Our crews clear mud and spillage from box culverts, drains and the space under conveyors, mostly by shovel.
We want a radio-controlled, battery-powered tracked mini loader, so that nobody has to go inside.

1. Volume: 40 a year.
2. Bucket 1,219 mm (48 in) wide, holding at least 0.12 m³. It lifts 531 kg, takes no more than 12 s for a full lift, and tips over a 500 mm edge.
3. It passes an opening 1.35 m wide. With the bucket on the floor it is at most 3.1 m long. With the camera equipment taken off it goes under 700 mm.
4. Some sites have low roofs, others have steps. Between jobs, one person with hand tools must be able to trade headroom for ground clearance at the rear, by at least 160 mm.
5. At least 18 m/min on the level, and a 1-in-5 ramp with a full bucket.
6. Four hours of mixed work per charge, at half of full power on average. Recharge within 12 hours from our 24 V, 80 A chargers with SB175 plugs. Charging ventilation to EN 62485-3.
7. The operator may be 80 m away and out of sight, and needs a view ahead and behind. There must be a stop button on the machine. A burst hose must not drop the load.
8. A dead machine must be towable.
9. A site crane lowers it into shafts: at most 1,900 kg. Anything removed for service must suit our 300 kg hoist.
10. Mud, hosing down, and stones up to 20 mm caught in the tracks.
11. Works cost below 45,000 euro.
12. It will be built by a steel fabricator with a small machine shop. No machine there takes a whole welded frame, and there is no budget for moulds or dies.

The designer's answer:

Places are given as y forward from the rear panel and z up from the floor.

**What the brief loads**

1. **Lift.** The load's centre reaches 1.36 m from the arm pivot: 531 kg × 9.81 × 1.36 = 7.1 kN m. Bucket and arm add about 2.4, so the arm needs 9.5 kN m.
2. **Traction.** I take 2,200 kg with a full bucket. A 1-in-5 ramp asks 4.2 kN and mud at 15% about 3.2, together 7.4 kN.

**Batteries that also hold the tail down**

3. **Lead batteries at the rear.** Eight 6 V, 435 Ah AGM batteries make 24 V and 870 Ah. They weigh 448 kg, centred at y = 386. The machine's centre of mass is then near y = 950 (estimate). About the sprocket axis at y = 1490, 1,560 kg × 0.54 m = 842 kg m stands against 531 × 0.92 = 489. It tips at 842 ÷ 0.92 = 915 kg, and tracked loaders are rated at 35% of that. The sprockets must go forward until it tips at 531 ÷ 0.35 = 1,517 kg; how far, and the longer chassis and tracks that go with it, are to be worked out. Lithium of equal energy would weigh roughly 160 kg, cost more and take away 318 kg m.
4. **Not between the tracks.** Beside the arm tower each bay is 198 mm wide and 820 mm long. The two bays would take four of the eight batteries and leave no room for the drives.
5. **Two packs.** All eight exceed the 300 kg hoist. Four with their tray weigh about 250 kg.

**A rear section that changes height**

6. **Hand jack.** The battery carrier slides on a 15 mm guide plate on the chassis and hangs from an M24 screw in a bronze nut. A powered cylinder would add a valve section, hoses and a lock for a setting made once per job, so the cost aim decides for the screw. The carrier's 733 kg (estimate) puts 7.2 kN ÷ 353 mm² = 20 MPa in it. Full travel is 178 mm, or 59 turns. The ends of the nut's slot are the stops, and a plate dropped over the screw head locks it.
7. **Guides.** The load hangs 376 mm behind the screw. Pads 210 mm apart vertically take 7.2 × 376 ÷ 210 = 13 kN, two at each level, or 4.6 MPa on 28 × 50 mm bronze. Shims behind the gibs take up weld distortion, since the frame can't be machined whole.

**Tracks that shrug off stones**

8. **Electric drive.** Hydraulic track motors would waste perhaps 40% of the battery's power. Each side has a 1.5 kW motor and a 75:1 reducer: 8.9 N m × 75 × 0.94, or about 625 N m. At 149 mm radius both give 8.4 kN, at 20.1 m/min.
9. **Sprocket held on both sides.** A 20 mm stone at the idler tightens the two runs of a track to 17.6 kN together. An overhung sprocket, 113 mm from its bearing, would then put 317 MPa of reversing stress in the 40 mm shaft and load the reducer. A 15 mm plate outside the sprocket carries a second bearing. The reducer hangs on the shaft, held by one torque pin in rubber.
10. **Recoil.** Each idler gives way only above 14.6 kN, the preload of its disc springs. At peak torque the two runs of its track pull 13.4 kN together, so it stays put in dozing. A 20 mm stone takes 7 mm of the 15 mm travel.
11. **Rollers.** Five twin rollers a side run in roller bearings behind lip seals. The seals run on hardened stainless spacers, and grease purges them outward.

**One cylinder inside the arm**

12. **Lift.** Two cylinders beside the arm would need the bays that the 165 mm motors fill. One 80 mm cylinder inside it gives 70.4 kN at 140 bar. Its lever is never below 154 mm, so it gives at least 10.8 kN m. At 5 l/min its 0.76 litres take 9 s.
13. **Tilt.** A 63/30 cylinder curls with its rod side: 33.7 kN × 124 mm = 4.2 kN m with the bucket level, where the load asks about 1.7.
14. **Burst hoses.** Counterbalance valves are bolted directly to both barrels.
15. **Pivots.** Pins of 30 mm 42CrMo4 run in bronze bushes at the arm's two ends. The lift cylinder's 70 kN on two 40 mm bushes is 29 MPa.

**Making 40 a year without tooling**

- Frame, arm and bucket: laser-cut plate, bent where needed and welded. S355 of 12 mm serves for sides, towers and lugs, S235 for floors, decks and bay walls. Castings would need patterns. Tabs and slots locate the arm's plates.
- Pivot holes: reamed in line after welding.
- Track beams: square tube with milled windows and solid front ends.
- Bucket: 8 mm S355 shell, with a bolted edge of 450 HB wear steel.
- Shafts, hubs, wheels and pins: turned. Pins are induction hardened, ground and plated.
- Lid and side covers: 3 mm aluminium, laser cut and bent, light enough to take off by hand.
- Bought: tracks, motors, reducers, bearings, cylinders, pump, valves, batteries, controllers, radio, lamps and cameras.

**Leads, hoses and the stop**

16. Leads to the chassis hang in a loop beside the tie plates, which gives the height setting its slack. Tilt hoses have a bow below the arm for its lift.
17. One wired loop through the stop button, the charge socket and the radio's stop relay feeds the contactors, valve coils and controller enables. When it opens, motors lose supply, brakes close and valves centre, whatever the processor does.

**Order of assembly**

1. Weld, ream and paint the frames.
2. Lower in motors with reducers; push in the shafts; fit sprockets and bearing plates.
3. Fit rollers, idlers and tracks; tension the tracks through the beam windows.
4. Pin in the lift cylinder; fit decks, tank, pump and valves.
5. Pin on arm, tilt cylinder and bucket.
6. Hang in the jack screw with its nut; bring up the carrier from the rear and bolt it to the nut; lower in the gibs with their shims and bolt them.
7. Fit electrics, panel and corner housings; hoist in the packs; close the covers.

For service the lid comes off with two latches and the video plug, and each side cover with one latch, and a pin through the towers props the raised arm.

**Check against the brief**

- Volume: met; no piece needs a mould or die.
- Bucket: met, 1,219 mm and 0.13 m³.
- Lift 531 kg: force met on paper, 10.8 kN m against 9.5; tipping margin not met. Full lift: met, 9 s.
- Tipping edge: met, the lip stands at 555 mm fully dumped. The floor is then at 46°; sticky mud is to be tested.
- Width: met, 1,219 mm. Length: met, 2.79 m.
- Height without cameras: met, 594 mm over the front lamps at the lowest setting. With the mast it is 1.1 m, which alone would leave the operator without video in the lowest spaces. There the mast comes off and both cameras screw into seats on the lid, where they reach 685 mm; the video box stays on, its latches at 694 mm.
- Rear adjustment: met, 178 mm.
- Speed: met, 20.1 m/min. Ramp: drive force met, 8.4 kN against 7.4; grip, stability and turning on it to be tested. At its lowest setting the tail would strike the ground at the ramp's foot, so the rear section must first be raised by about 80 mm.
- Four hours: three motors at about 78 A take 117 A at half power, controls and lamps about 10; 870 × 0.8 ÷ 127 = 5.5 h before high-rate losses; to be tested.
- Recharge: the socket under the left cover is an SB175, to suit the chargers' plugs. 696 Ah ÷ 80 A = 8.7 h plus the slow finish; to be tested.
- Ventilation: not met yet. The openings in wall and lid are just large enough, 168 cm² each way against 28 × 0.05 × 12 cells × 9.5 A of gassing current = 160, with the left cover off for charging; whether the buyer's chargers keep within that current is still to be asked. The batteries stand only 13 mm behind the inlet slots, and round the slots' outer edge that leaves 588 × 13 mm = 76 cm². The cable opening behind the packs, 354 × 42 mm less 8 cm² for cables and corners, adds about 140. Together that is 216, enough on paper for the way in. On the way out, the 10 mm under the lid less the mast's backing plate, four hoist holes and the gaps beside the trays leave the gas only about 115 cm² past the tray fronts. Tray fronts and bulkhead must be opened further; the air flow is then to be tested.
- Radio and video range of 80 m: to be tested inside a culvert. Cameras both ways: met on the mast. On the low seats the front one looks past the arm and over the pump, from 639 mm against 522; what it shows of the bucket is to be tested. Stop button and burst hose: met.
- Towing: there is a tow eye, and the brakes are released through the chassis sides; the pull that it takes to turn the gearing backward is to be tested. Between walls 1.35 m apart nobody can reach those sides: not met there. The brakes must also open on 24 V from outside, through a lead laid out with a tow rope before each entry; its socket, its size and a changeover that parts the brakes from their controllers are to be worked out.
- Mass: met, 1,560 kg by design; a piece-by-piece estimate gives 1,670, so it must be weighed. It hangs from two ears on the chassis sides and a load ring on the arm.
- Hoist: met, about 250 kg a pack.
- Stones: met on paper, by the recoil and by the gap beside the carrier. There 27 mm separates track and carrier, idler and track may stray 2.5 of it, and the carrier 1. That leaves 23.5 mm for a 20 mm stone; tracks 15 mm further in would leave 8.5. Above the tracks the corner housings leave 327 − 304 = 23 mm at the lowest setting; whether the top run whips enough to jam a stone there is to be tested. The shaft ends stand 609 mm from the middle, just within the bucket's 609.5. Mud packing in the gap is to be tested. Hosing down: to be tested.
- Cost: not costed, so the 45,000 euro isn't shown; parts and shop hours must be priced before release. Lead batteries, the hand jack and plate work serve it.
- The fabricator's limits: met by line reaming and shims.
- The arm has no position sensor; the operator judges it by eye or camera.

Open points, missing from the model that follows and all holding up its release:

- forward sprockets
- outside supply for the brakes
- a wider way out for the battery gas past the tray fronts

design.py (build123d, millimetres) builds the pieces and their assembly, and ends with product, the parts list, where each made piece names the folder of its shop programs. Its other words: bodies: what moves as one, the first standing still; joins: how the copies of a body hold; joints: a tree, each at 0 in the pose drawn; stops: copies that meet at the end of a range; loops: pins that close a linkage; couples: gears, screws, belts and cables; rolls: how it runs on the floor; springs: their two ends; cables: drawn only; order: each copy with the way it comes from, and how far; show: about six seconds of the product at work; along: threaded on before the wire is fixed; yearly: how many are made in a year; spec: the ratings, loads, sizes and flows of such a product; drives: what moves each axis; tools: tool points with their payload. Part 1 of 5:

FILE: design.py
"""Radio-controlled electric tracked mini loader with a 48 inch bucket.

x is to the right, y forward from the rear panel, z up from the floor.
Pieces of the rear section are drawn at its lowest setting and raised by RISE.
"""
from functools import cache
from math import atan2, copysign, cos, degrees, dist, hypot, pi, radians, sin, tan

from build123d import *


SIDES = (-1, 1)  # left, right
X, Y, Z = Vector(1, 0, 0), Vector(0, 1, 0), Vector(0, 0, 1)
PITCH = {3: 0.5, 4: 0.7, 5: 0.8, 6: 1, 8: 1.25, 10: 1.5, 12: 1.75, 14: 2, 16: 2, 20: 2.5, 24: 3}
CLEAR = {3: 3.4, 4: 4.5, 5: 5.5, 6: 6.6, 8: 9, 10: 11, 12: 13.5, 14: 15.5, 16: 17.5, 20: 22, 24: 25}
CLINCH = {6: 8.7}  # mounting hole of a self-clinching nut
RIVET_HOLE = {3: 3.2, 4: 4.2}


def toward(start, length, angle):
    return start[0] + length * cos(radians(angle)), start[1] + length * sin(radians(angle))


def grid(us, vs):
    return [(u, v) for u in us for v in vs]


def both(half, centre=0):
    return centre - half, centre + half


def ring(d, count, first=0):
    return [toward((0, 0), d / 2, first + 360 * k / count) for k in range(count)]


# ---------------------------------------------------------------- running gear, as (y, z)
TRACK_X, TRACK_W, TRACK_T, TREAD_H, CORD = 513, 180, 25, 11, 5  # 27 mm from the carrier, for 20 mm stones
LINKS, TEETH = 34, 13  # 72 mm pitch
SPROCKET, IDLER = (1490, 169), (700, 148)
SPROCKET_R, IDLER_R, WHEEL_T, IDLER_T = SPROCKET[1] - TRACK_T, IDLER[1] - TRACK_T, 20, 25
HORNS, HORN_PLAY = (14, 28), 2  # faces of the track's guide horns, and their room to the rollers' flanks
SPROCKET_BOLTS, SPROCKET_SEAT = ring(104, 6), 70
IDLER_HOLES = ring(160, 3, 60)  # hold the disc while it is bored
ROLLER_D, ROLLER_SEAT = 92, 60
ROLLERS = [(882 + 100 * k, TRACK_T + ROLLER_D / 2) for k in range(5)]
BEAM, BEAM_WALL, BEAM_Z, BEAM_Y = 90, 10, 175, (894, 1319)
BEAM_FOOT = BEAM_Z - BEAM / 2
KEEL_FLANGE_T, KEEL_BOLTS = 10, grid(both(21), [y + 56 for y, z in ROLLERS[:-1]])  # two rows, between the rollers
KEEL_FOOT, KEEL_RING = 55, 78  # above the horns' tips; round each roller's seat
OUTRIGGERS, OUTRIGGER_T, OUTRIGGER_Z = [945, 1280], 15, (BEAM_FOOT, 235)
WINDOW_Y, WINDOW_HALF, WINDOW_R = (1120, 1200), 33, 8  # through the beam, for the tensioner's spanners
END_Y, END_THREAD = (WINDOW_Y[1], BEAM_Y[1]), 40  # the beam's solid front end, and the tension screw's thread in it
BEAM_PLATE_Y, BEAM_PLATE_T = (999, 1089), 3
FORK_T, YOKE_Y = 10, (828, 848)
FORK_IN, FORK_OUT, RECOIL = 35, 14, 15  # the idler is screwed in to free the track and out as it wears; it gives way to a stone
# 34 nested pairs of disc springs DIN 2093 50 x 25.4 x 2.5 are 217.6 long when free. Fitted they give 14.6 kN, more than both runs of the track
# at full pull (13.4); a 20 mm stone takes 7 mm and 17.6 kN, and at the stop they give 21.
DISCS, ROD_D, ROD_TAIL, SEAT_D, SEAT_T = (25.4, 50, 190), 25, 25, 52, 10  # bore, outside and fitted length; their rod and its threaded ends; their seats
CUP_L = RECOIL + ROD_TAIL + SEAT_T
SPRING_Y = (YOKE_Y[1] + CUP_L, YOKE_Y[1] + CUP_L + DISCS[2])
PUSH_Y, TENSION_NUT_T = SPRING_Y[1] + SEAT_T, 10  # the tension screw bears on the front seat here
SCREW_HEX, SCREW_L = END_Y[0] - TENSION_NUT_T - FORK_IN - 2 - PUSH_Y, END_Y[0] + FORK_OUT + 25 - PUSH_Y
SLIDE, SLIDE_TUBE, SLIDE_Y = 68, (70, 8, 12), (YOKE_Y[1], PUSH_Y + 0.5)  # across its milled faces; the tube's size, wall and radius
SLIDE_END_T, SLIDE_SCREWS = 8, ring(81, 4, 45)  # in the tube's corners
FORK_PAD, FORK_PAD_R, FORK_PADS_Y = (30, 40, 3), 5, (930, 1065)  # on all four faces of the slide
FORK_SHIM, FORK_PLAY = 0.5, 0.15  # the shims are chosen to suit the beam's bore, and leave so much a side
POCKET_FLOOR, POCKET = BEAM / 2 - BEAM_WALL - FORK_PLAY - FORK_PAD[2] - FORK_SHIM, (FORK_PAD[0] + 0.2, FORK_PAD[1] + 0.2)
WIPER, RETAINER_T, WIPER_SCREWS = (3, 2.5), 2, ring(BEAM - BEAM_WALL, 4)  # rubber, free and squeezed
OUTER_T, OUTER_SEAT = 15, 1260
# Six M16 10.9 at 110 kN hold 4100 N m by friction; breaking out of the pile asks 2300. The dowels only set the plate in line.
OUTER_BOLTS, OUTER_DOWELS = grid((OUTER_SEAT, *both(42, OUTER_SEAT)), both(27, BEAM_Z)), grid(both(21, OUTER_SEAT), [BEAM_Z])
SCRAPER_Y, SCRAPER_T = 1437, 20
SCRAPER_BOLTS = grid([SCRAPER_Y], (BEAM_Z, *both(28, BEAM_Z)))
OUTER_X = TRACK_X + BEAM / 2 + OUTER_T
UCF_HOLES, UCFL_HOLES = grid(both(51), both(51)), grid([0], both(49.5))  # UCF208, UCFL205

# ---------------------------------------------------------------- chassis
PLATE = 12
SIDE_X, TOWER_X = 368, 158  # inner faces
BELLY_Z, BELLY_T, BELLY_R, BELLY_NOSE = 68, 10, 15, 60
TUB_Y, DECK_Z, DECK_T, DECK_EDGE = (800, 1640), 344, 10, 386
FLOOR_Z, FRONT_Y, DECK_TOP = BELLY_Z + BELLY_T, TUB_Y[1] - BELLY_T, DECK_Z + DECK_T
TOWER_TOP = 478
LEDGES = [TUB_Y[0] + BELLY_T + 15, FRONT_Y - 15]
DECK_BOLT_GAP = 75  # each side of the bay's middle
DECK_WAY, TOWER_WAY, WALL_WAY = (275, 880), (878, 118), (68, 320)  # cable and hose ways
DECK_SLOT, TOWER_SLOT, WALL_SLOT, WEB_SLOT = (136, 60, 15), (104, 44, 22), (360, 48, 15), (120, 56, 15)  # length, width, radius
LOOP_X, TIE_X = 295, 231  # the loom's hanging loop, and the plate that it is tied to
BAY = (TOWER_X + PLATE, SIDE_X)
BAY_X, BAY_HALF = sum(BAY) / 2, (BAY[1] - BAY[0]) / 2
EAR, EAR_FOOT = (890, 388), 55  # lifting ears, behind the centre of mass; the third leg of the sling goes to the arm's ring
LOCK_PIN, LOCK_STOW_X = (1156, 429), -100  # under the raised arm; its place on the jack bracket
BRACE_Y, BRACE_Z = 1497, (312, 324)
INPUT_RISE, MOTOR_FACE, TORQUE_LUG = 80, 180, (70, 111)  # from the sprocket's axis
MOTOR_Y, MOTOR_Z, TORQUE_PIN = SPROCKET[0] - MOTOR_FACE, SPROCKET[1] + INPUT_RISE, (SPROCKET[0] + TORQUE_LUG[0], SPROCKET[1] + TORQUE_LUG[1])
RELEASE_BACK, RELEASE_HOLE = 325, 20  # the brake's hand release behind the motor's face, and the way to it
SIDE_PLUGS = [(MOTOR_Y - RELEASE_BACK, MOTOR_Z), (826, 268)]  # the rear one opens for washing out the fan
FAN_Z, FAN_HOLES, VENTS = 240, grid(both(52.5), both(52.5)), grid(range(1330, 1451, 24), [280])
MOTOR_BOLTS, MOTOR_THREAD = ring(149.2, 4, 45), (9.525, 25.4 / 16)  # NEMA 56C face, 3/8-16 UNC

# ---------------------------------------------------------------- arm from its pivot, bucket from its pin
PIVOT, LIFT_BASE = (1050, 380), (1550, 360)
LIFT_ROD, TILT_BASE, NOSE = (118, 130), (772, 141), (1062, -280)
TILT_ROD = toward((0, 0), 140, 76)
LIFT_RANGE, TILT_RANGE = [0, 50.5], [-97, 14]  # to the ends of the cylinders' strokes
ARM_HALF, ARM_TOP, ARM_SLOPE, WEB_T = 152, 180, 46, 10
KNEE = (672, ARM_TOP - WEB_T)
TUBE_D, BUSH_D, PIN_D, TILT_PIN_D, PIN_PLAY = 65, 38, 30, 25, 0.07  # the pins' zinc takes 0.02 of the play
LUG_X, TILT_LUG_X, EYE_PLAY = 33.5, 39, 2  # inner faces of the lugs that hold the cylinders, and the room beside each eye
BUSH_FLANGE, SHIM_T = 3.5, 2  # the shims are chosen to suit the weldments, and leave the arm 0.5 a side
KEEPER_L, KEEPER_T, SPIGOT = 48, 8, (22, 12)  # the keeper is welded on the pin's spigot
KEEPER_WAY = {"pivot": 90, "lift base": 180, "lift rod": 0, "nose": 200, "tilt base": 168, "tilt rod": 65, "torque": 180}
RING_U, RING_PLATE_T = 300, 20
HOSE_X, HOSE_GAP, HOSE_V, HOSE_CLAMP_U = 92, 24, 140, 320  # the tilt hoses inside the arm
BUCKET_W, BUCKET_SIDE_T, SHELL_T, SHELL_R, CAP_T, EDGE_T = 1219, 8, 8, 15, 6, 12
SHELL_HALF = BUCKET_W / 2 - BUCKET_SIDE_T
SOLE, LIP = -88, 548
HEEL, CROOK, CREST = (61, SOLE), (125, 255), (74, 344)
EDGE_BOLTS = grid([185 * k for k in range(-3, 4)], [440])
RAIL_U, RAIL_HALF, RIB_X, SKIDS = 68, 380, 208, range(-480, 481, 240)

# ---------------------------------------------------------------- hydraulics
PUMP_X, PUMP_Z, PUMP_Y = 286, 438, 1190
PUMP_FEET, PUMP_BOLTS = grid(both(86), (110, 320)), grid(both(36), both(48))
VALVES_AT, VALVE_FEET = (275, 1005), grid(both(48), both(62))
TANK_Y, TANK_HALF, TANK_DEEP, TANK_H, TANK_T, TANK_TOP_T = 915, 145, 50, 328, 3, 8
TANK_BOLTS = grid(both(TOWER_X + PLATE / 2), both(35))
FILLER_X, FILTER_X, SUCTION_X = -60, 45, 112

# ---------------------------------------------------------------- rear section
RISE, RISE_RANGE = 110, 178
CAB_HALF, CAB_TOP, SKIN, SKIN_R = 578, 559, 3, 4
LID_HALF, LID_L, COVER_L, COVER_FOOT, SEAM = 403, 850, 555, 119, 3
UNDER = CAB_TOP - SKIN
WALL_X, WALL_T = 390, 6
WALL_OUT = WALL_X + WALL_T
CARRIER_Z, BULKHEAD_Y, BULKHEAD_TOP = (68, 76), (700, 712), 545
NOSE_FOOT, HOUSING_TOP = 330, 555
PAD, PAD_PLAY, GIB_SHIM = (28, 50, 5), 0.2, 2  # the shims are chosen to suit the welded guide plate
GUIDE_T, GUIDE_HALF, GUIDE_PLAY = 15, 240, 1
GUIDE_Y = both(GUIDE_T / 2, BULKHEAD_Y[1] + PAD[2] + PAD_PLAY + GUIDE_T / 2)
GIB_Z, GIB_BOLTS = (80, 340), grid([270], (105, 175, 245, 315))
PADS, PAD_HOLES = grid([GUIDE_HALF - PAD[0] / 2], (GIB_Z[0] + PAD[1] / 2, GIB_Z[1] - PAD[1] / 2)), grid([0], both(13))
JACK_Y, JACK_SEAT, NUT_Z, NUT_W = 762, (420, 440), 180, 60
NUT_BOLTS = grid(both(17), both(15, NUT_Z))
PAN_X, PAN_HALF, PAN_Y = 484, 88, (26, 490)
HOOKS, HOOK_RIVETS, HOOK_X, HOOK_HALF, HOOK_PLAY = (90, 425), (190, 215), 552, 15, 0.3
CROSS_TUBES = (46, 470)
HOUSING_SCREWS, HOUSING_WAY = grid((727, 830), (360, 502)), (778, 440)
PAN_WAY, PAN_WAY_D, HOUSING_WAY_D, LEAD_HOLE, LEAD_DROP = (PAN_X, 440), 110, 76, 9, 32
TONGUE_X, TONGUE_L, NOSE_BAR_Z = 300, 16, 508
GAS_Z, GAS_WINDOWS, AIR_SLOTS = (517, 545), [(80 * k, 72) for k in range(-3, 4)] + [(x, 50) for x in both(350)], grid(range(362, 453, 30), [235])  # height; x and width; (y, z)
GASKET, SEAM_RAIL = (3, 2), (24, 4)  # foam, free and squeezed; width and thickness
AERIAL, VIDEO_LEAD_X = (700, 500), 495  # outside the right corner housing; where the video box's lead leaves the left one
LID_LATCH_X, COVER_LATCH_X, TAB_HALF, TAB_GAP = 208, 456, 26, 7
LATCHES = (-COVER_LATCH_X, -LID_LATCH_X, LID_LATCH_X, COVER_LATCH_X)
LATCH_SCREWS, KEEPER_RIVETS = grid(both(15), [449]), grid(both(7.5), [519])
PANEL_SCREWS = [(370, 478), (370, 414), (353, 157), (320, 157)]
PLATE_SCREWS = grid(both(145), [522]) + grid(both(80) + both(185), [422])
CLIP_SCREWS = grid([508], (498, 417))
TOW_BOLTS, TOW_Z = grid((-106, 0, 106), (90, 122)), 171
TOW_BAR_Y, TOW_BAR_TOP = (WALL_T, WALL_T + 20), 138
RED_LAMP, AMBER_LAMP, LAMP_HOLE = (514, 205), (464, 127), 60
STOP_BUTTON, KEY_SWITCH, GAUGE, ALARM = (-455, 353), (-532, 275), (-474, 283), (-526, 335)
REAR_LAMP, FRONT_LAMP, LAMP_REACH, LAMP_SCREWS, LAMP_DIP = (292, 450), (455, 539), 68, both(30), 75
BEACON = (492, 690)
PACK_X, PACK_Y, TRAY_T, DIVIDER_T = 197, 386, 4, 8
BATTERY = (180, 295, 400)  # L16 case
TRAY_W, TRAY_L, TRAY_H = 2 * BATTERY[0] + 18, 2 * BATTERY[1] + 18, 470
TRAY_HOOKS, TRAY_BOLTS, STRAP_SCREWS = grid(both(150), [438]), grid(both(104), [440]), grid(both(10), [446])
HOOK_ROOM, HOOK_ROOM_Z = 32, 470  # bulkhead and guide plate are cut away behind the hoist's holes
PACK_GUIDES, PACK_GUIDE_DEEP, GUIDE_HEAD = [x for centre in both(PACK_X) for x in both(120, centre)], 15, (536, 552)  # behind the packs
WALL_FLANGE = 302
CONTROLLER_AT, CONTROLLER_HOLES = (230, 220), grid(both(80), both(60))
BOX_AT, BOX_MOUNTS, BOX_H = (275, 420), grid(both(90), both(52)), 50
BOARD, BOARD_HOLES, BOX_POSTS = (150, 104, 2), grid(both(70), both(47)), grid(both(92), both(32))
BOARD_PLUGS, BOARD_INLET = 60, 44  # each side of its middle; the supply's plug, off its centre line
RADIO_AT, RADIO_HOLES, CONVERTER_AT, CONVERTER_HOLES = (250, 420), grid(both(70), both(35)), (410, 500), grid(both(45), [0])
JUNCTION_AT, JUNCTION_HOLES = (285, 515), grid(both(42), [0])
POWER_Y = WALL_T + 10  # face of the power plate; places on it as (x, z)
SOCKET, CONTACTORS, MINUS_BAR = (PACK_X, 360), [(0, 330), (122, 360)], (0, 170)
FUSE_BLOCK, BLOCK_HOLES = (0, 500), grid(both(69), [15])
SB175, SOCKET_HOLES = (55.5, 25.5), grid([0], both(14.3, -12))  # SB175 housing: width, thickness, two 6.6 holes 28.6 apart
CHARGE_AT, CHARGE_PAD_T = (-528, 330), 10  # (x, z) on the left bay's front wall; it opens outward, so the plug's handle stands in the open
CONTACTOR_HOLES, BAR_HOLES = [(-26, 45), (26, -45)], grid(both(150), [0])
VIDEO_Y, VIDEO, VIDEO_T, BASE_T = 322, (212, 268, 102), 1.5, 25
VIDEO_SCREWS, GLANDS, STUB_Y, SUPPLY_Y = grid(both(84), both(147)), (-50, -10), 30, 110
SENDER_HOLES = grid(both(55), [30])
MAST, MAST_D, MAST_GAP, FOOT_T = (30, 700), 20, 52, 12
MAST_L, BOOM_L, BOOM_Z, CLAMPS, BALL_HEAD_H = 310, 215, 695, (782, 850), 80
FOOT_SCREWS = ring(100, 4, 45)
CAMERA_SEAT, SEAT_HOLES, LOW_CAMERAS = (64, 30, 18), grid(both(22), [0]), [(250, 75), (340, 790)]  # take the cameras under low roofs, without the mast

# ---------------------------------------------------------------- features
PLANES = {"x": Plane.YZ, "y": Plane.XZ, "z": Plane.XY}
WAYS = {"x": X, "y": Y, "z": Z}
CUT = Mode.SUBTRACT


def outline(*corners):
    """A polygon; a corner's third number is its radius."""
    with BuildSketch() as sketch:
        Polygon(*[corner[:2] for corner in corners], align=None)
        for u, v, r in (corner for corner in corners if len(corner) > 2):
            fillet(sketch.vertices().sort_by_distance((u, v, 0))[0], r)
    return sketch.sketch


def rect(us, vs, r=0, spots=((0, 0),)):
    with BuildSketch() as sketch:
        with Locations(*[(u + sum(us) / 2, v + sum(vs) / 2) for u, v in spots]):
            RectangleRounded(us[1] - us[0], vs[1] - vs[0], r) if r else Rectangle(us[1] - us[0], vs[1] - vs[0])
    return sketch.sketch


def slots(length, width, spots, angle=0):
    with BuildSketch() as sketch:
        with Locations(*spots):
            SlotOverall(length, width, rotation=angle)
    return sketch.sketch


def cable_way(length, width, r, grow=0):
    """A cable way along u, or its outline grown all round."""
    if width == 2 * r:
        return slots(length + 2 * grow, width + 2 * grow, [(0, 0)])
    return rect(both(length / 2 + grow), both(width / 2 + grow), r + grow)


def folded(line, t, r):
    """Section of a sheet that lies to the left of a line, folded with inside radius r at each corner."""
    heads = [atan2(b[1] - a[1], b[0] - a[0]) for a, b in zip(line, line[1:])]
    face, back = [], []
    for point, before, after in zip(line, heads[:1] + heads, heads + heads[-1:]):
        turn = (after - before + pi) % (2 * pi) - pi
        behind = toward(point, t / cos(turn / 2), degrees(before + turn / 2) + 90)
        face.append((*point, r + t * (turn > 0)) if turn else point)
        back.append((*behind, r + t * (turn < 0)) if turn else behind)
    return outline(*face, *reversed(back))


def face_at(axis, level):
    return PLANES[axis].offset(-level if axis == "y" else level)


def pad(axis, sketch, a, b, mode=Mode.ADD):
    """Extrudes a sketch from a to b along an axis."""
    extrude(face_at(axis, min(a, b)) * sketch, abs(b - a), dir=WAYS[axis], mode=mode)


def block(xs, ys, zs, r=0, mode=Mode.ADD):
    pad("z", rect(xs, ys, r), *zs, mode)


def boss(axis, d, a, b, spots=((0, 0),), mode=Mode.ADD):
    with BuildSketch() as sketch:
        with Locations(*spots):
            Circle(d / 2)
    pad(axis, sketch.sketch, a, b, mode)


def hole(axis, d, a, b, spots=((0, 0),)):
    boss(axis, d, a, b, spots, CUT)


def blind_tap(axis, d, a, b, spots=((0, 0),)):
    """A thread from a to b, with the tap drill three pitches deeper."""
    hole(axis, d, a, b, spots)
    hole(axis, round(d - PITCH[d], 1), b, b + copysign(3 * PITCH[d], b - a), spots)


def countersink(axis, d, mouth, level, inward, spots=((0, 0),)):
    """A 90 degree cone from the diameter mouth at a face down to the hole d."""
    for spot in spots:
        with Locations(Plane(face_at(axis, level).from_local_coords(spot), z_dir=WAYS[axis] * inward)):
            Cone(mouth / 2, d / 2, (mouth - d) / 2, align=(Align.CENTER, Align.CENTER, Align.MIN), mode=CUT)


def pin_hole(d, centre, keeper=None):
    """A reamed hole through a 12 mm plate with its lead-in, and the tapped hole of the pin's keeper."""
    hole("x", d, 0, PLATE, [centre])
    countersink("x", d, d + 1.5, 0, 1, [centre])
    if keeper:
        hole("x", 10, 0, PLATE, [toward(centre, KEEPER_L, KEEPER_WAY[keeper])])


def spin(profile, mode=Mode.ADD):
    """Revolves (radius, z) corners about z."""
    revolve(Plane.XZ * outline(*profile), Axis.Z, mode=mode)


def hexagon(flats, a, b):
    with BuildSketch() as sketch:
        RegularPolygon(flats / 2, 6, major_radius=False)
    pad("z", sketch.sketch, a, b)


def pan(w, l, h, t, r):
    """A sheet with four sides folded up."""
    # the corner slits are welded shut after folding, but drawn open
    x, y, zone, gap = w / 2, l / 2, r + t, 0.5
    pad("y", folded([(-x, h), (-x, 0), (x, 0), (x, h)], t, r), *both(y - zone))
    pad("x", folded([(-y, h), (-y, 0), (y, 0), (y, h)], t, r), *both(x - zone))
    pad("z", rect(both(t / 2), both(y - t - gap), spots=grid(both(x - t / 2), [0])), zone + t, h)
    pad("z", rect(both(x), both(t / 2), spots=grid([0], both(y - t / 2))), zone + t, h)


def shifted(spots, by):
    return [(u + by[0], v + by[1]) for u, v in spots]


def mirrored(spots):
    return [(side * u, v) for side in SIDES for u, v in spots]


def left_hand(piece):
    with BuildPart() as part:
        add(mirror(piece, Plane.YZ, mode=Mode.PRIVATE))
    return part.part


# ---------------------------------------------------------------- chassis weldment
NOSE_INSIDE = BELLY_NOSE - BELLY_T * (1 - tan(radians(22.5)))
TUB_NOSE = [(FRONT_Y - NOSE_INSIDE, FLOOR_Z, BELLY_R), (FRONT_Y, FLOOR_Z + NOSE_INSIDE, BELLY_R)]


@cache
def make_belly():
    rear, front = TUB_Y
    with BuildPart() as part:
        line = [(rear, BELLY_Z), (front - BELLY_NOSE, BELLY_Z), (front, BELLY_Z + BELLY_NOSE), (front, DECK_Z)]
        pad("x", folded(line, BELLY_T, BELLY_R), *both(SIDE_X))
        block(both(BAY[0] + 8), (GUIDE_Y[1], rear), (BELLY_Z, FLOOR_Z))  # keeps the mud off the jack screw
        hole("z", 20, BELLY_Z, FLOOR_Z, grid((-BAY_X, 0, BAY_X), [rear + 100]))  # drains
    return part.part


@cache
def make_chassis_side():
    rear, front = TUB_Y
    y, z = EAR
    ear = [(y + EAR_FOOT, DECK_Z), (y + 22, z + 34, 25), (y - 22, z + 34, 25), (y - EAR_FOOT, DECK_Z)]
    with BuildPart() as part:
        pad("x", outline((rear, BELLY_Z), (front - BELLY_NOSE, BELLY_Z, 25), (front, BELLY_Z + BELLY_NOSE, 25), (front, DECK_Z), *ear, (rear, DECK_Z)), 0, PLATE)
        hole("x", 30, 0, PLATE, [EAR])  # takes a 2 t shackle
        hole("x", 50, 0, PLATE, [LIFT_BASE])  # the lift cylinder's pin is drawn out over this scallop
        hole("x", 62, 0, PLATE, [SPROCKET])
        hole("x", 14, 0, PLATE, shifted(UCF_HOLES, SPROCKET))
        hole("x", RELEASE_HOLE, 0, PLATE, SIDE_PLUGS)
        pin_hole(TILT_PIN_D, TORQUE_PIN, "torque")
        pad("x", rect(both(OUTRIGGER_T / 2 + WEB_PLAY), (OUTRIGGER_Z[0] - WEB_PLAY, OUTRIGGER_Z[1] + WEB_PLAY), spots=grid(OUTRIGGERS, [0])), 0, PLATE, CUT)
    return part.part


@cache
def make_tower():
    with BuildPart() as part:
        pad("x", outline((GUIDE_Y[1], FLOOR_Z), *TUB_NOSE, (FRONT_Y, 394, 15), (1100, TOWER_TOP, 100), (GUIDE_Y[1], TOWER_TOP)), 0, PLATE)
        pin_hole(PIN_D, PIVOT, "pivot")
        pin_hole(PIN_D, LIFT_BASE, "lift base")
        pin_hole(TILT_PIN_D, TORQUE_PIN)
        hole("x", 26, 0, PLATE, [LOCK_PIN])
        pad("x", slots(80, PLATE, VENTS, 90), 0, PLATE, CUT)  # the bay's cooling air leaves here
        pad("x", Pos(*TOWER_WAY) * cable_way(*TOWER_SLOT), 0, PLATE, CUT)
        blind_tap("z", 6, TOWER_TOP, TOWER_TOP - 14, grid([PLATE / 2], both(TANK_BOLTS[1][1], TANK_Y)))
    return part.part


@cache
def make_base_lug():
    y, z = LIFT_BASE
    with BuildPart() as part:
        pad("x", outline((y - 40, FLOOR_Z), *TUB_NOSE, (FRONT_Y, DECK_Z), (y + 30, z + 38, 30), (y - 40, z + 38, 38)), 0, PLATE)
        pin_hole(PIN_D, LIFT_BASE)
    return part.part


@cache
def make_base_brace():
    """Carries the lift cylinder's push from its lugs to the towers."""
    with BuildPart() as part:
        block(both(TOWER_X), (BRACE_Y, FRONT_Y), BRACE_Z)
        pad("z", rect(both(PLATE / 2 + WEB_PLAY), (LIFT_BASE[0] - 40 - WEB_PLAY, FRONT_Y), spots=grid(both(LUG_X + PLATE / 2), [0])), *BRACE_Z, CUT)
    return part.part


@cache
def make_bay_wall():
    with BuildPart() as part:
        block(both(BAY_HALF), (0, BELLY_T), (FLOOR_Z, DECK_Z))
        for x, length in ((0, 114), (20, 108), (40, 82)):  # the fan's grille
            pad("y", slots(length, BELLY_T, grid({-x, x}, [FAN_Z]), 90), 0, BELLY_T, CUT)
        hole("y", 4, 0, BELLY_T, shifted(FAN_HOLES, (0, FAN_Z)))
    return part.part


@cache
def make_ledge():
    with BuildPart() as part:
        block(both(BAY_HALF), both(15), (-20, 0))
        hole("z", 8, -20, 0, grid(both(DECK_BOLT_GAP), [0]))
    return part.part


@cache
def make_tie_plate():
    with BuildPart() as part:
        pad("x", outline((758, 325, 8), (TUB_Y[0], 300), (TUB_Y[0], 420, 8), (758, 420, 8)), 0, WALL_T)
        hole("x", 7, 0, WALL_T, grid((769, 789), (365, 400)))  # for cable ties
    return part.part


def hook_room(centre=0):
    return rect(both(PACK_X + TRAY_HOOKS[0][0] + HOOK_ROOM, centre), (HOOK_ROOM_Z, CAB_TOP), 15)


@cache
def make_guide_plate():
    with BuildPart() as part:
        pad("y", rect(both(GUIDE_HALF), (BELLY_Z, 520), 10), *GUIDE_Y)
        pad("y", rect(both(NUT_W / 2 + 1), (NUT_Z - NUT_W / 2, NUT_Z + NUT_W / 2 + RISE_RANGE)), *GUIDE_Y, CUT)  # its ends stop the nut
        pad("y", hook_room(), *GUIDE_Y, CUT)
    return part.part


@cache
def make_jack_bracket():
    with BuildPart() as part:
        block(both(TOWER_X), (GUIDE_Y[1], TUB_Y[0]), JACK_SEAT)
        hole("z", CLEAR[24], *JACK_SEAT, [(0, JACK_Y)])
        hole("z", 26, *JACK_SEAT, [(LOCK_STOW_X, JACK_Y)])
    return part.part


@cache
def make_jack_lock():
    """Drops over the jack screw's head and lies against the guide plate."""
    with BuildPart() as part:
        with BuildSketch():
            RectangleRounded(80, 56, 6)
            RegularPolygon(HEX[24][0] / 2 + 0.5, 6, major_radius=False, mode=CUT)
        extrude(amount=8)
    return part.part


BEAM_R = 15


@cache
def make_beam():
    """Seamless tube, so that its bore has no bead."""
    half, inside, ys = BEAM / 2, BEAM / 2 - BEAM_WALL, (BEAM_Y[0], END_Y[0])
    with BuildPart() as part:
        pad("y", rect(both(half), both(half, BEAM_Z), BEAM_R), *ys)
        pad("y", rect(both(inside), both(inside, BEAM_Z), BEAM_R - BEAM_WALL), *ys, CUT)
        pad("x", rect((WINDOW_Y[0], END_Y[1]), both(WINDOW_HALF, BEAM_Z), WINDOW_R), -half, half, CUT)
        hole("z", 10, BEAM_FOOT, BEAM_FOOT + BEAM_WALL, [(x, y) for x, y in KEEL_BOLTS if y < END_Y[0]])
        blind_tap("y", 4, BEAM_Y[0], BEAM_Y[0] + 10, shifted(WIPER_SCREWS, (0, BEAM_Z)))
    return part.part


@cache
def make_beam_plate():
    rear, front = BEAM_PLATE_Y
    with BuildPart() as part:
        pad("x", rect(BEAM_PLATE_Y, both(40, BEAM_Z), 3), 0, BEAM_PLATE_T)
        pad("x", slots(108, 14, [(front, BEAM_Z)]), 0, BEAM_PLATE_T, CUT)
    return part.part


def beam_mouth(opening, r, t):
    with BuildPart() as part:
        pad("y", rect(both(BEAM / 2), both(BEAM / 2), BEAM_R), -t, 0)
        pad("y", rect(both(opening / 2), both(opening / 2), r), -t, 0, CUT)
        hole("y", CLEAR[4], -t, 0, WIPER_SCREWS)
    return part.part


@cache
def make_wiper():
    """Keeps the idler's spray out of the beam."""
    return beam_mouth(SLIDE - 0.6, 9, WIPER[0])


@cache
def make_wiper_retainer():
    return beam_mouth(SLIDE + 3, 9, RETAINER_T)


@cache
def make_outrigger():
    """Runs from the tower under the motor and through the chassis side, and hooks over the track beam."""
    low, high = OUTRIGGER_Z
    beam_side, beam_top, tip, limber = TRACK_X - BEAM / 2, BEAM_Z + BEAM / 2, TRACK_X + 23, 20
    with BuildPart() as part:
        pad("y", outline((BAY[0], FLOOR_Z + limber), (BAY[0] + limber, FLOOR_Z), (SIDE_X - limber, FLOOR_Z), (SIDE_X, FLOOR_Z + limber), (SIDE_X, low),
                         (beam_side, low), (beam_side, beam_top), (tip, beam_top), (tip, high, 8), (BAY[0], high)), *both(OUTRIGGER_T / 2))
        hole("y", 172, *both(OUTRIGGER_T / 2), [(BAY_X, MOTOR_Z)])  # the motor lies in this saddle while its shaft is pushed in
    return part.part


@cache
def make_right_beam_end():
    """Solid, so that the bearing plate's bolts can be drawn up fully; butt welded to the beam above and below its windows."""
    half, (rear, front), axis = BEAM / 2, END_Y, [(0, BEAM_Z)]
    with BuildPart() as part:
        block(both(half), END_Y, both(half, BEAM_Z))
        hole("y", 20, rear, rear + END_THREAD, axis)
        hole("y", CLEAR[20], rear + END_THREAD, front, axis)
        blind_tap("x", 16, half, half - 28, OUTER_BOLTS)
        hole("x", 12, half, half - 18, OUTER_DOWELS)
        blind_tap("z", 10, BEAM_FOOT, BEAM_FOOT + 13, [(x, y) for x, y in KEEL_BOLTS if y > rear])
    return part.part


@cache
def make_left_beam_end():
    return left_hand(make_right_beam_end())


@cache
def make_beam_cap():
    with BuildPart() as part:
        pad("y", rect(both(40), both(40), 10), 0, 6)
    return part.part


def deck(tapped):
    with BuildPart() as part:
        block((BAY[0] + 1, DECK_EDGE), TUB_Y, (DECK_Z, DECK_TOP), 6)
        hole("z", CLEAR[8], DECK_Z, DECK_TOP, grid(both(DECK_BOLT_GAP, BAY_X), LEDGES))
        pad("z", Pos(*DECK_WAY) * cable_way(*DECK_SLOT), DECK_Z, DECK_TOP, CUT)
        block(both(8, DECK_WAY[0]), (TUB_Y[0], DECK_WAY[1]), (DECK_Z, DECK_TOP), mode=CUT)  # leads and hoses slip out here when the deck is lifted
        block((SIDE_X - 1, DECK_EDGE), both(EAR_FOOT + 2, EAR[0]), (DECK_Z, DECK_TOP), mode=CUT)
        if tapped:
            hole("z", 8, DECK_Z, DECK_TOP, tapped)
        else:
            block(both(22, BAY[0]), (LIFT_BASE[0] - KEEPER_L - 22, LIFT_BASE[0] + 30), (DECK_Z, DECK_TOP), 6, CUT)  # room for the pin's keeper
    return part.part


@cache
def make_right_deck():
    return deck(shifted(PUMP_FEET, (PUMP_X, PUMP_Y)) + shifted(VALVE_FEET, VALVES_AT))


@cache
def make_left_deck():
    return left_hand(deck([]))


# ---------------------------------------------------------------- running gear
KEEL_TOP = BEAM_FOOT - KEEL_FLANGE_T


@cache
def make_keel():
    """Only its rings reach down between the track's horns, and there the wheels' flanks meet the horns first."""
    y, z = ROLLERS[0]
    rear = y - KEEL_RING / 2
    with BuildPart() as part:
        pad("x", outline((y, KEEL_FOOT), (1348, KEEL_FOOT, 12), (1322, KEEL_TOP), (875, KEEL_TOP), (rear, 88, 30), (rear, z)), *both(WHEEL_T / 2))
        boss("x", KEEL_RING, *both(WHEEL_T / 2), ROLLERS)
        fillet(part.edges().filter_by(Axis.X).filter_by_position(Axis.Z, *both(0.1, KEEL_FOOT)).sort_by(Axis.Y)[:-1], 6)
        hole("x", ROLLER_SEAT, *both(WHEEL_T / 2), ROLLERS)
    return part.part


@cache
def make_keel_flange():
    with BuildPart() as part:
        block(both(35), BEAM_Y, (KEEL_TOP, BEAM_FOOT), 6)
        hole("z", CLEAR[10], KEEL_TOP, BEAM_FOOT, KEEL_BOLTS)
    return part.part


# Turned pieces: outside and bore as (radius, z), from the end at the chuck to the free end.
ROLLER_SHOULDER, ROLLER_FLOAT, WHEEL_X = 24, 0.2, HORNS[1] + HORN_PLAY  # the axle floats between its two NJ bearings
HOUSING_SEAT = ROLLER_SEAT + 0.09  # H7/u6 in the keel: the flange takes the track's side thrust one way, and this fit the other
ROLLER_HOUSING = ([(28.7, -47), (29.5, -45), (29.5, -11), (HOUSING_SEAT / 2, -10), (HOUSING_SEAT / 2, 10), (32, 10), (32, 13), (29.5, 13), (29.5, 46), (28.7, 47)],
                  [(26.7, -47), (25.99, -46), (25.99, -ROLLER_SHOULDER), (22.5, -ROLLER_SHOULDER), (22.5, ROLLER_SHOULDER), (25.99, ROLLER_SHOULDER), (25.99, 46), (26.7, 47)])
AXLE_COLLAR = ROLLER_SHOULDER + ROLLER_FLOAT
AXLE_END = [(15.5, AXLE_COLLAR), (12.505, AXLE_COLLAR), (12.505, 38.5), (12.48, 39), (12.48, 48.5), (12.02, 49), (12.02, 71), (11.4, 73)]
ROLLER_AXLE = ([(r, -z) for r, z in reversed(AXLE_END)] + AXLE_END, [])
WHEEL_RECESS = AXLE_COLLAR + 15 + 10 - WHEEL_X  # over bearing and spacer: the wheel shrouds the seal
ROLLER_WHEEL = ([(44, 0), (ROLLER_D / 2, 2), (ROLLER_D / 2, 44), (44, 46)],
                [(31.5, 0), (31, 0.5), (31, WHEEL_RECESS), (12.5, WHEEL_RECESS), (12, WHEEL_RECESS + 0.5), (12, 43), (30, 43), (33, 46)])
AXLE_TIP, ROLLER_GREASE, NIPPLE_TAP = AXLE_END[-1][1], 18, 9  # grease goes in at the outer end, and comes out here between the bearings
TAPER, CONE_X = (16.25, 15, 13), 20  # 30205: width, cone and cup; the cones' inner faces
CUP_X = CONE_X + TAPER[1] - TAPER[0]
IDLER_HUB = ([(34, -43), (34.8, -41), (34.8, -IDLER_T / 2 - 1), (35.045, -IDLER_T / 2), (35.045, IDLER_T / 2), (39, IDLER_T / 2), (39, 42), (38, 43)],
             [(26.7, -43), (25.99, -42), (25.99, -CUP_X), (23, -CUP_X), (23, CUP_X), (25.99, CUP_X), (25.99, 42), (26.7, 43)])
IDLER_AXLE_D, IDLER_AXLE_HALF = 25, BEAM / 2 + FORK_T - 0.5  # it slides through the fork and the bearings' standing rings
IDLER_AXLE = ([(11.8, -IDLER_AXLE_HALF), (12.48, 1.5 - IDLER_AXLE_HALF), (12.48, IDLER_AXLE_HALF - 1.5), (11.8, IDLER_AXLE_HALF)], [])
IDLER_SLEEVE = ([(15.5, -CONE_X), (16, 0.5 - CONE_X), (16, CONE_X - 0.5), (15.5, CONE_X)], [(13, -CONE_X), (13, CONE_X)])  # faced to leave the bearings 0.05 of end float
IDLER_SPACER = ([(15.5, 0), (16, 0.5), (16, 9.5), (15.5, 10)], [(12.5, 0), (12.5, 9.5), (13, 10)])  # hardened and plunge ground for its seal
SHAFT_X, HUB_X, BEARING_X = 190, TRACK_X - 51, SIDE_X + PLATE
COLLAR_X = BEARING_X + 51
HUB_FLANGE = TRACK_X - WHEEL_T / 2 - HUB_X
SPROCKET_HUB = ([(34, 0), (35, 1), (35, HUB_FLANGE - 15), (64, HUB_FLANGE - 15), (65, HUB_FLANGE - 14), (65, HUB_FLANGE), (34.97, HUB_FLANGE), (34.97, 70), (34, 71)],
                [(20.7, 0), (20, 0.7), (20, 70.3), (20.7, 71)])
HUB_SEAT = 40.07  # H7/v6: the hub is shrunk on, and at the least interference carries 1300 N m without its keys
DRIVE_SHAFT = ([(19, SHAFT_X), (19.985, SHAFT_X + 2), (19.985, COLLAR_X), (24, COLLAR_X), (24, HUB_X), (HUB_SEAT / 2, HUB_X), (HUB_SEAT / 2, HUB_X + 72),
                (16.5, OUTER_X + 2), (12.49, OUTER_X + 2), (12.49, OUTER_X + 35), (11.5, OUTER_X + 36)], [])
KEY, KEYSEAT = (12, 8, 15), 11.96  # DIN 6885 A: width, height, seat from the axis; P9
KEYS = [(BAY_X, 125), (HUB_X + 35.5, 63)]  # middle, length; the hub has a second key opposite
RELIEF, WASHER_LAND = (16.4, 4), 2.5  # behind an M20 thread: diameter, width; the land that centres the spring rod's washer
SPRING_CUP = ([(SEAT_D / 2 - 0.5, 0), (SEAT_D / 2, 0.5), (SEAT_D / 2, CUP_L - 1), (SEAT_D / 2 - 1, CUP_L)],
              [(22, 0), (22, CUP_L - SEAT_T), (DISCS[0] / 2, CUP_L - SEAT_T), (DISCS[0] / 2, CUP_L)])
ROD_HALF = DISCS[2] / 2 + SEAT_T
BUSH = ([(24, -BUSH_FLANGE), (24.5, -3), (24.5, 0), (19.025, 0), (19.025, 38), (18.4, 40)], [(15.7, -BUSH_FLANGE), (15.025, -2.8), (15.025, 39.3), (15.7, 40)])  # the bore closes to 30 as it is pressed in
TAP_DEPTH = 20


def section(outside, bore):
    return outside + (bore[::-1] or [(0, outside[-1][1]), (0, outside[0][1])])


@cache
def make_roller_housing():
    with BuildPart() as part:
        spin(section(*ROLLER_HOUSING))
    return part.part


@cache
def make_roller_axle():
    with BuildPart() as part:
        spin(section(*ROLLER_AXLE))
        hole("z", 8, AXLE_TIP, AXLE_TIP - NIPPLE_TAP)
        hole("z", 6.8, AXLE_TIP, ROLLER_GREASE - 3)
        hole("x", 3, 0, 16, [(0, ROLLER_GREASE)])
    return part.part


@cache
def make_roller_wheel():
    with BuildPart() as part:
        spin(section(*ROLLER_WHEEL))
    return part.part


@cache
def make_idler_disc():
    with BuildPart() as part:
        with BuildSketch():
            Circle(IDLER_R)
            Circle(SPROCKET_SEAT / 2, mode=CUT)
            with PolarLocations(0, 3):
                SlotArc(Edge.make_three_point_arc(*[toward((0, 0), 80, angle) for angle in (-22, 0, 22)]), 44, mode=CUT)
        extrude(amount=IDLER_T / 2, both=True)
        hole("z", CLEAR[10], *both(IDLER_T / 2), IDLER_HOLES)
    return part.part


@cache
def make_idler_hub():
    with BuildPart() as part:
        spin(section(*IDLER_HUB))
    return part.part


@cache
def make_idler_axle():
    with BuildPart() as part:
        spin(section(*IDLER_AXLE))
        for end in SIDES:
            blind_tap("z", 12, end * IDLER_AXLE_HALF, end * (IDLER_AXLE_HALF - TAP_DEPTH - 4))
        hole("z", 6.8, IDLER_AXLE_HALF, -3)  # grease way from the outer bolt
        hole("x", 3, 0, IDLER_AXLE_D / 2)
    return part.part


@cache
def make_idler_sleeve():
    with BuildPart() as part:
        spin(section(*IDLER_SLEEVE))
        hole("x", 4, 0, 17)  # grease way
    return part.part


@cache
def make_idler_spacer():
    with BuildPart() as part:
        spin(section(*IDLER_SPACER))
    return part.part


@cache
def make_fork_plate():
    y, z = IDLER
    low, high = both(42, BEAM_Z)
    with BuildPart() as part:
        pad("x", outline((y - 40, z - 38, 35), (y + 25, z - 38, 30), (y + 70, low, 30), (YOKE_Y[1], low), (YOKE_Y[1], high), (y + 90, high, 40), (y - 40, z + 25, 35)), 0, FORK_T)
        hole("x", IDLER_AXLE_D, 0, FORK_T, [IDLER])
    return part.part


@cache
def make_fork_yoke():
    with BuildPart() as part:
        block(both(BEAM / 2), YOKE_Y, both(42, BEAM_Z))
    return part.part


@cache
def make_fork_slide():
    """Runs on greased bronze pads inside the beam, which takes the idler's moment; it houses the recoil spring."""
    (size, wall, r), (w, l), front = SLIDE_TUBE, POCKET, SLIDE_Y[1]
    with BuildPart() as part:
        pad("y", rect(both(size / 2), both(size / 2), r), *SLIDE_Y)
        pad("y", rect(both(size / 2 - wall), both(size / 2 - wall), r - wall), *SLIDE_Y, CUT)
        block(both(SLIDE / 2), SLIDE_Y, both(SLIDE / 2), mode=Mode.INTERSECT)
        for side in SIDES:
            pad("z", rect(both(w / 2), both(l / 2), FORK_PAD_R, grid([0], FORK_PADS_Y)), side * POCKET_FLOOR, side * size / 2, CUT)
            pad("x", rect(both(l / 2), both(w / 2), FORK_PAD_R, grid(FORK_PADS_Y, [0])), side * POCKET_FLOOR, side * size / 2, CUT)
        hole("z", 5, -size / 2, 0, [(0, SLIDE_Y[0] + 10)])  # drain
        blind_tap("y", 4, front, front - 10, SLIDE_SCREWS)
    return part.part


def fork_pad(t):
    with BuildPart() as part:
        block(both(FORK_PAD[0] / 2), both(FORK_PAD[1] / 2), (0, t), FORK_PAD_R)
    return part.part


@cache
def make_fork_pad():
    return fork_pad(FORK_PAD[2])


@cache
def make_fork_shim():
    return fork_pad(FORK_SHIM)


@cache
def make_slide_end():
    """Shuts the spring in, so that the tension screw also draws the idler back."""
    with BuildPart() as part:
        pad("y", rect(both(SLIDE / 2), both(SLIDE / 2), 7), 0, SLIDE_END_T)
        hole("y", 36, 0, SLIDE_END_T)
        hole("y", CLEAR[4], 0, SLIDE_END_T, SLIDE_SCREWS)
    return part.part


def screw_end(shoulder, tip):
    """An M20 end with its relief and chamfer, as (radius, z) from the shoulder on."""
    d, width = RELIEF
    return [(d / 2, shoulder), (d / 2, shoulder + width), (10, shoulder + width), (10, tip - 2), (8, tip)]


@cache
def make_spring_rod():
    """Its shoulders set the spring's fitted length."""
    shoulder, land, tip = (ROD_D / 2, ROD_HALF), ROD_HALF + WASHER_LAND, ROD_HALF + ROD_TAIL
    front, rear = [shoulder, *screw_end(ROD_HALF, tip)], [shoulder, (10, ROD_HALF), (10, land), *screw_end(land, tip)]
    with BuildPart() as part:
        spin(section([(r, -z) for r, z in reversed(rear)] + front, []))
    return part.part


@cache
def make_spring_cup():
    """Stands on the fork's yoke; the rod's nut sinks into it as the idler gives way."""
    with BuildPart() as part:
        spin(section(*SPRING_CUP))
    return part.part


@cache
def make_spring_seat():
    with BuildPart() as part:
        boss("z", SEAT_D, 0, SEAT_T)
        hole("z", DISCS[0], 0, SEAT_T)
    return part.part


@cache
def make_tension_screw():
    with BuildPart() as part:
        hexagon(HEX[20][0], 0, SCREW_HEX)
        spin(section(screw_end(SCREW_HEX, SCREW_L), []))
        blind_tap("z", 20, 0, ROD_TAIL + 4)
    return part.part


@cache
def make_sprocket():
    root = SPROCKET_R
    with BuildPart() as part:
        with BuildSketch():
            Circle(root)
            with PolarLocations(0, TEETH):
                add(outline((root - 4, -17), (root + 14, -7, 5), (root + 14, 7, 5), (root - 4, 17)))
            Circle(SPROCKET_SEAT / 2, mode=CUT)
            with PolarLocations(100, 6, 30):
                RectangleRounded(38, 56, 12, mode=CUT)
        extrude(amount=WHEEL_T / 2, both=True)
        hole("z", CLEAR[10], *both(WHEEL_T / 2), SPROCKET_BOLTS)
    return part.part


@cache
def make_sprocket_hub():
    with BuildPart() as part:
        spin(section(*SPROCKET_HUB))
        block(both(KEY[2] + KEY[1] + 0.3), both(KEY[0] / 2), (0, SPROCKET_HUB[0][-1][1]), mode=CUT)
        hole("z", 10, HUB_FLANGE - 15, HUB_FLANGE, SPROCKET_BOLTS)
    return part.part


@cache
def make_drive_shaft():
    with BuildPart() as part:
        spin(section(*DRIVE_SHAFT))
        for side, (middle, length) in ((-1, KEYS[0]), (1, KEYS[1]), (-1, KEYS[1])):
            pad("x", slots(length, KEYSEAT, [(0, middle)], 90), side * KEY[2], side * 21, CUT)
    return part.part

@cache
def make_bearing_plate():
    (y, z), rear = SPROCKET, END_Y[0] - 4
    low, high = both(42, BEAM_Z)
    with BuildPart() as part:
        pad("x", outline((rear, low, 8), (y - 75, low, 20), (y - 30, z - 72, 20), (y + 42, z - 72, 30), (y + 42, z + 72, 30), (y - 30, z + 72, 20), (y - 75, high, 20), (rear, high, 8)), 0, OUTER_T)
        hole("x", 40, 0, OUTER_T, [SPROCKET])
        hole("x", 14, 0, OUTER_T, shifted(UCFL_HOLES, SPROCKET))
        hole("x", CLEAR[16], 0, OUTER_T, OUTER_BOLTS)
        hole("x", 12, 0, OUTER_T, OUTER_DOWELS)
        hole("x", CLEAR[10], 0, OUTER_T, SCRAPER_BOLTS)
    return part.part


@cache
def make_scraper():
    """Breaks the clods that pack between sprocket and bearing plate."""
    low, high = both(42, BEAM_Z)
    with BuildPart() as part:
        pad("x", outline((SCRAPER_Y + 13, low, 5), (SCRAPER_Y + 13, high, 5), (SCRAPER_Y - 13, high, 5), (SCRAPER_Y - 70, BEAM_Z, 8), (SCRAPER_Y - 13, low, 5)), 0, SCRAPER_T)
        hole("x", 10, 0, SCRAPER_T, SCRAPER_BOLTS)
    return part.part


# ---------------------------------------------------------------- arm
ARM_IN = ARM_HALF - PLATE
WEB_END = toward(KNEE, 562, -ARM_SLOPE)
TOP_WEB, TOP_TABS = [WEB_END, KNEE, (90, KNEE[1])], [(200, 470), (70, 290, 500)]
BOTTOM_WEB, BOTTOM_TABS = [(400, 112), (640, 30), (1015, -283)], [(110,), (70, 300)]
WEB_TAB, WEB_PLAY = 30, 0.2


def web_tabs(line, tabs, play=0):
    """Tabs that locate a web in the arm's sides, by their distance along each leg."""
    with BuildSketch() as sketch:
        for a, b, distances in zip(line, line[1:], tabs):
            angle = degrees(atan2(b[1] - a[1], b[0] - a[0]))
            with Locations(*[toward(toward(a, distance, angle), WEB_T / 2, angle + 90) for distance in distances]):
                Rectangle(WEB_TAB + 2 * play, WEB_T + 2 * play, rotation=angle)
    return sketch.sketch


@cache
def make_arm_side():
    u, v = NOSE
    knee = (700, ARM_TOP)
    with BuildPart() as part:
        pad("x", outline((-55, -55, 50), (235, -21, 100), (591, 26, 60), (658, 4, 60), (u - 83, v + 16, 40), (u - 28, v - 50, 40), (u + 48, v - 50, 40), (u + 48, v + 30, 40),
                         (*toward(knee, 460, -ARM_SLOPE), 60), (*knee, 20), (80, ARM_TOP, 30), (-55, 20, 50)), 0, PLATE)
        hole("x", TUBE_D + 0.4, 0, PLATE, [(0, 0), NOSE])
        pin_hole(PIN_D, LIFT_ROD, "lift rod")
        pad("x", web_tabs(TOP_WEB, TOP_TABS, WEB_PLAY), 0, PLATE, CUT)
        pad("x", web_tabs(BOTTOM_WEB, BOTTOM_TABS, WEB_PLAY), 0, PLATE, CUT)
    return part.part


WEB_WAY = Plane((HOSE_X, *toward(KNEE, 110, -ARM_SLOPE)), x_dir=(0, *toward((0, 0), 1, -ARM_SLOPE)), z_dir=(0, *toward((0, 0), 1, 90 - ARM_SLOPE)))


@cache
def make_top_web():
    with BuildPart() as part:
        pad("x", folded(TOP_WEB, WEB_T, BELLY_R), *both(ARM_IN))
        pad("x", web_tabs(TOP_WEB, TOP_TABS), *both(ARM_HALF - 2))
        block(both(55), (340, 520), (KNEE[1] - WEB_T, KNEE[1]), 12, CUT)  # window
        hole("z", CLEAR[20], KNEE[1] - WEB_T, KNEE[1], [(0, RING_U)])
        hole("z", 6, KNEE[1] - WEB_T, KNEE[1], [(HOSE_X, HOSE_CLAMP_U)])
        extrude(WEB_WAY * cable_way(*WEB_SLOT), -WEB_T, mode=CUT)
    return part.part


@cache
def make_ring_plate():
    with BuildPart() as part:
        block(both(55), both(32), (-RING_PLATE_T, 0), 10)
        hole("z", 20, -RING_PLATE_T, 0)
    return part.part


@cache
def make_bottom_web():
    with BuildPart() as part:
        pad("x", folded(BOTTOM_WEB, WEB_T, BELLY_R), *both(ARM_IN))
        pad("x", web_tabs(BOTTOM_WEB, BOTTOM_TABS), *both(ARM_HALF - 2))
    return part.part


@cache
def make_arm_tube():
    with BuildPart() as part:
        boss("x", TUBE_D, *both(ARM_HALF))
        hole("x", BUSH_D, *both(ARM_HALF))
        for end in SIDES:
            countersink("x", BUSH_D, BUSH_D + 1.5, end * ARM_HALF, -end)
        hole("y", 6, -TUBE_D / 2, 0)  # grease nipple
    return part.part


@cache
def make_lift_lug():
    top = KNEE[1] - WEB_T
    with BuildPart() as part:
        pad("x", outline((-46, -46, 44), (55, -46, 30), (180, 105, 30), (195, top), (80, top), (-46, 18, 44)), 0, PLATE)
        hole("x", TUBE_D + 0.4, 0, PLATE)
        pin_hole(PIN_D, LIFT_ROD)
    return part.part


@cache
def make_tilt_lug():
    start, end = toward(KNEE, 15, -ARM_SLOPE), toward(KNEE, 425, -ARM_SLOPE)
    with BuildPart() as part:
        pad("x", outline(start, end, (*toward(end, 62, 90 - ARM_SLOPE), 20), (790, ARM_TOP, 30), (start[0], ARM_TOP, 5)), 0, PLATE)
        pin_hole(TILT_PIN_D, TILT_BASE, "tilt base")
        hole("x", 24, 0, PLATE, [(795, 98), (960, -86)])
    return part.part


@cache
def make_bush():
    with BuildPart() as part:
        spin(section(*BUSH))
    return part.part


PINS = {"long": (PIN_D, 2 * (TOWER_X + PLATE)), "rod": (PIN_D, 2 * ARM_HALF), "tilt": (TILT_PIN_D, 2 * (TILT_LUG_X + PLATE)), "ram": (TILT_PIN_D, 2 * (LUG_X + PLATE)),
        "torque": (TILT_PIN_D, BEARING_X - TOWER_X)}


def pin_outline(d, length):
    r, spigot = (d - PIN_PLAY) / 2, SPIGOT[0] / 2
    return [(spigot - 0.5, -SPIGOT[1]), (spigot, 0.5 - SPIGOT[1]), (spigot, 0), (r, 0), (r, length - 3), (r - 1.5, length)]


def pin(d, length):
    with BuildPart() as part:
        spin(section(pin_outline(d, length), []))
    return part.part


@cache
def make_long_pin():
    return pin(*PINS["long"])


@cache
def make_rod_pin():
    return pin(*PINS["rod"])


@cache
def make_tilt_pin():
    return pin(*PINS["tilt"])


@cache
def make_ram_pin():
    return pin(*PINS["ram"])


@cache
def make_torque_pin():
    return pin(*PINS["torque"])


@cache
def make_pin_keeper():
    with BuildPart() as part:
        with BuildSketch():
            Circle(23)
            with Locations((KEEPER_L, 0)):
                Circle(15)
            flank = degrees(pi / 2 - atan2(8, (KEEPER_L**2 - 8**2) ** 0.5))
            Polygon(toward((0, 0), 23, flank), toward((0, 0), 23, -flank), toward((KEEPER_L, 0), 15, -flank), toward((KEEPER_L, 0), 15, flank), align=None)
        extrude(amount=KEEPER_T)
        hole("z", SPIGOT[0] + 2 * WEB_PLAY, 0, KEEPER_T)
        hole("z", CLEAR[10], 0, KEEPER_T, [(KEEPER_L, 0)])
    return part.part


# ---------------------------------------------------------------- bucket
CAP_SLOPE = -10


def on_back(v):
    """The point of the bucket's back at height v."""
    return HEEL[0] + (CROOK[0] - HEEL[0]) * (v - HEEL[1]) / (CROOK[1] - HEEL[1]), v


BACK_TOP = [(*CROOK, SHELL_R), toward(CREST, 14, degrees(atan2(CROOK[1] - CREST[1], CROOK[0] - CREST[0]))), (RAIL_U, CREST[1] - 12), (RAIL_U, CROOK[1])]
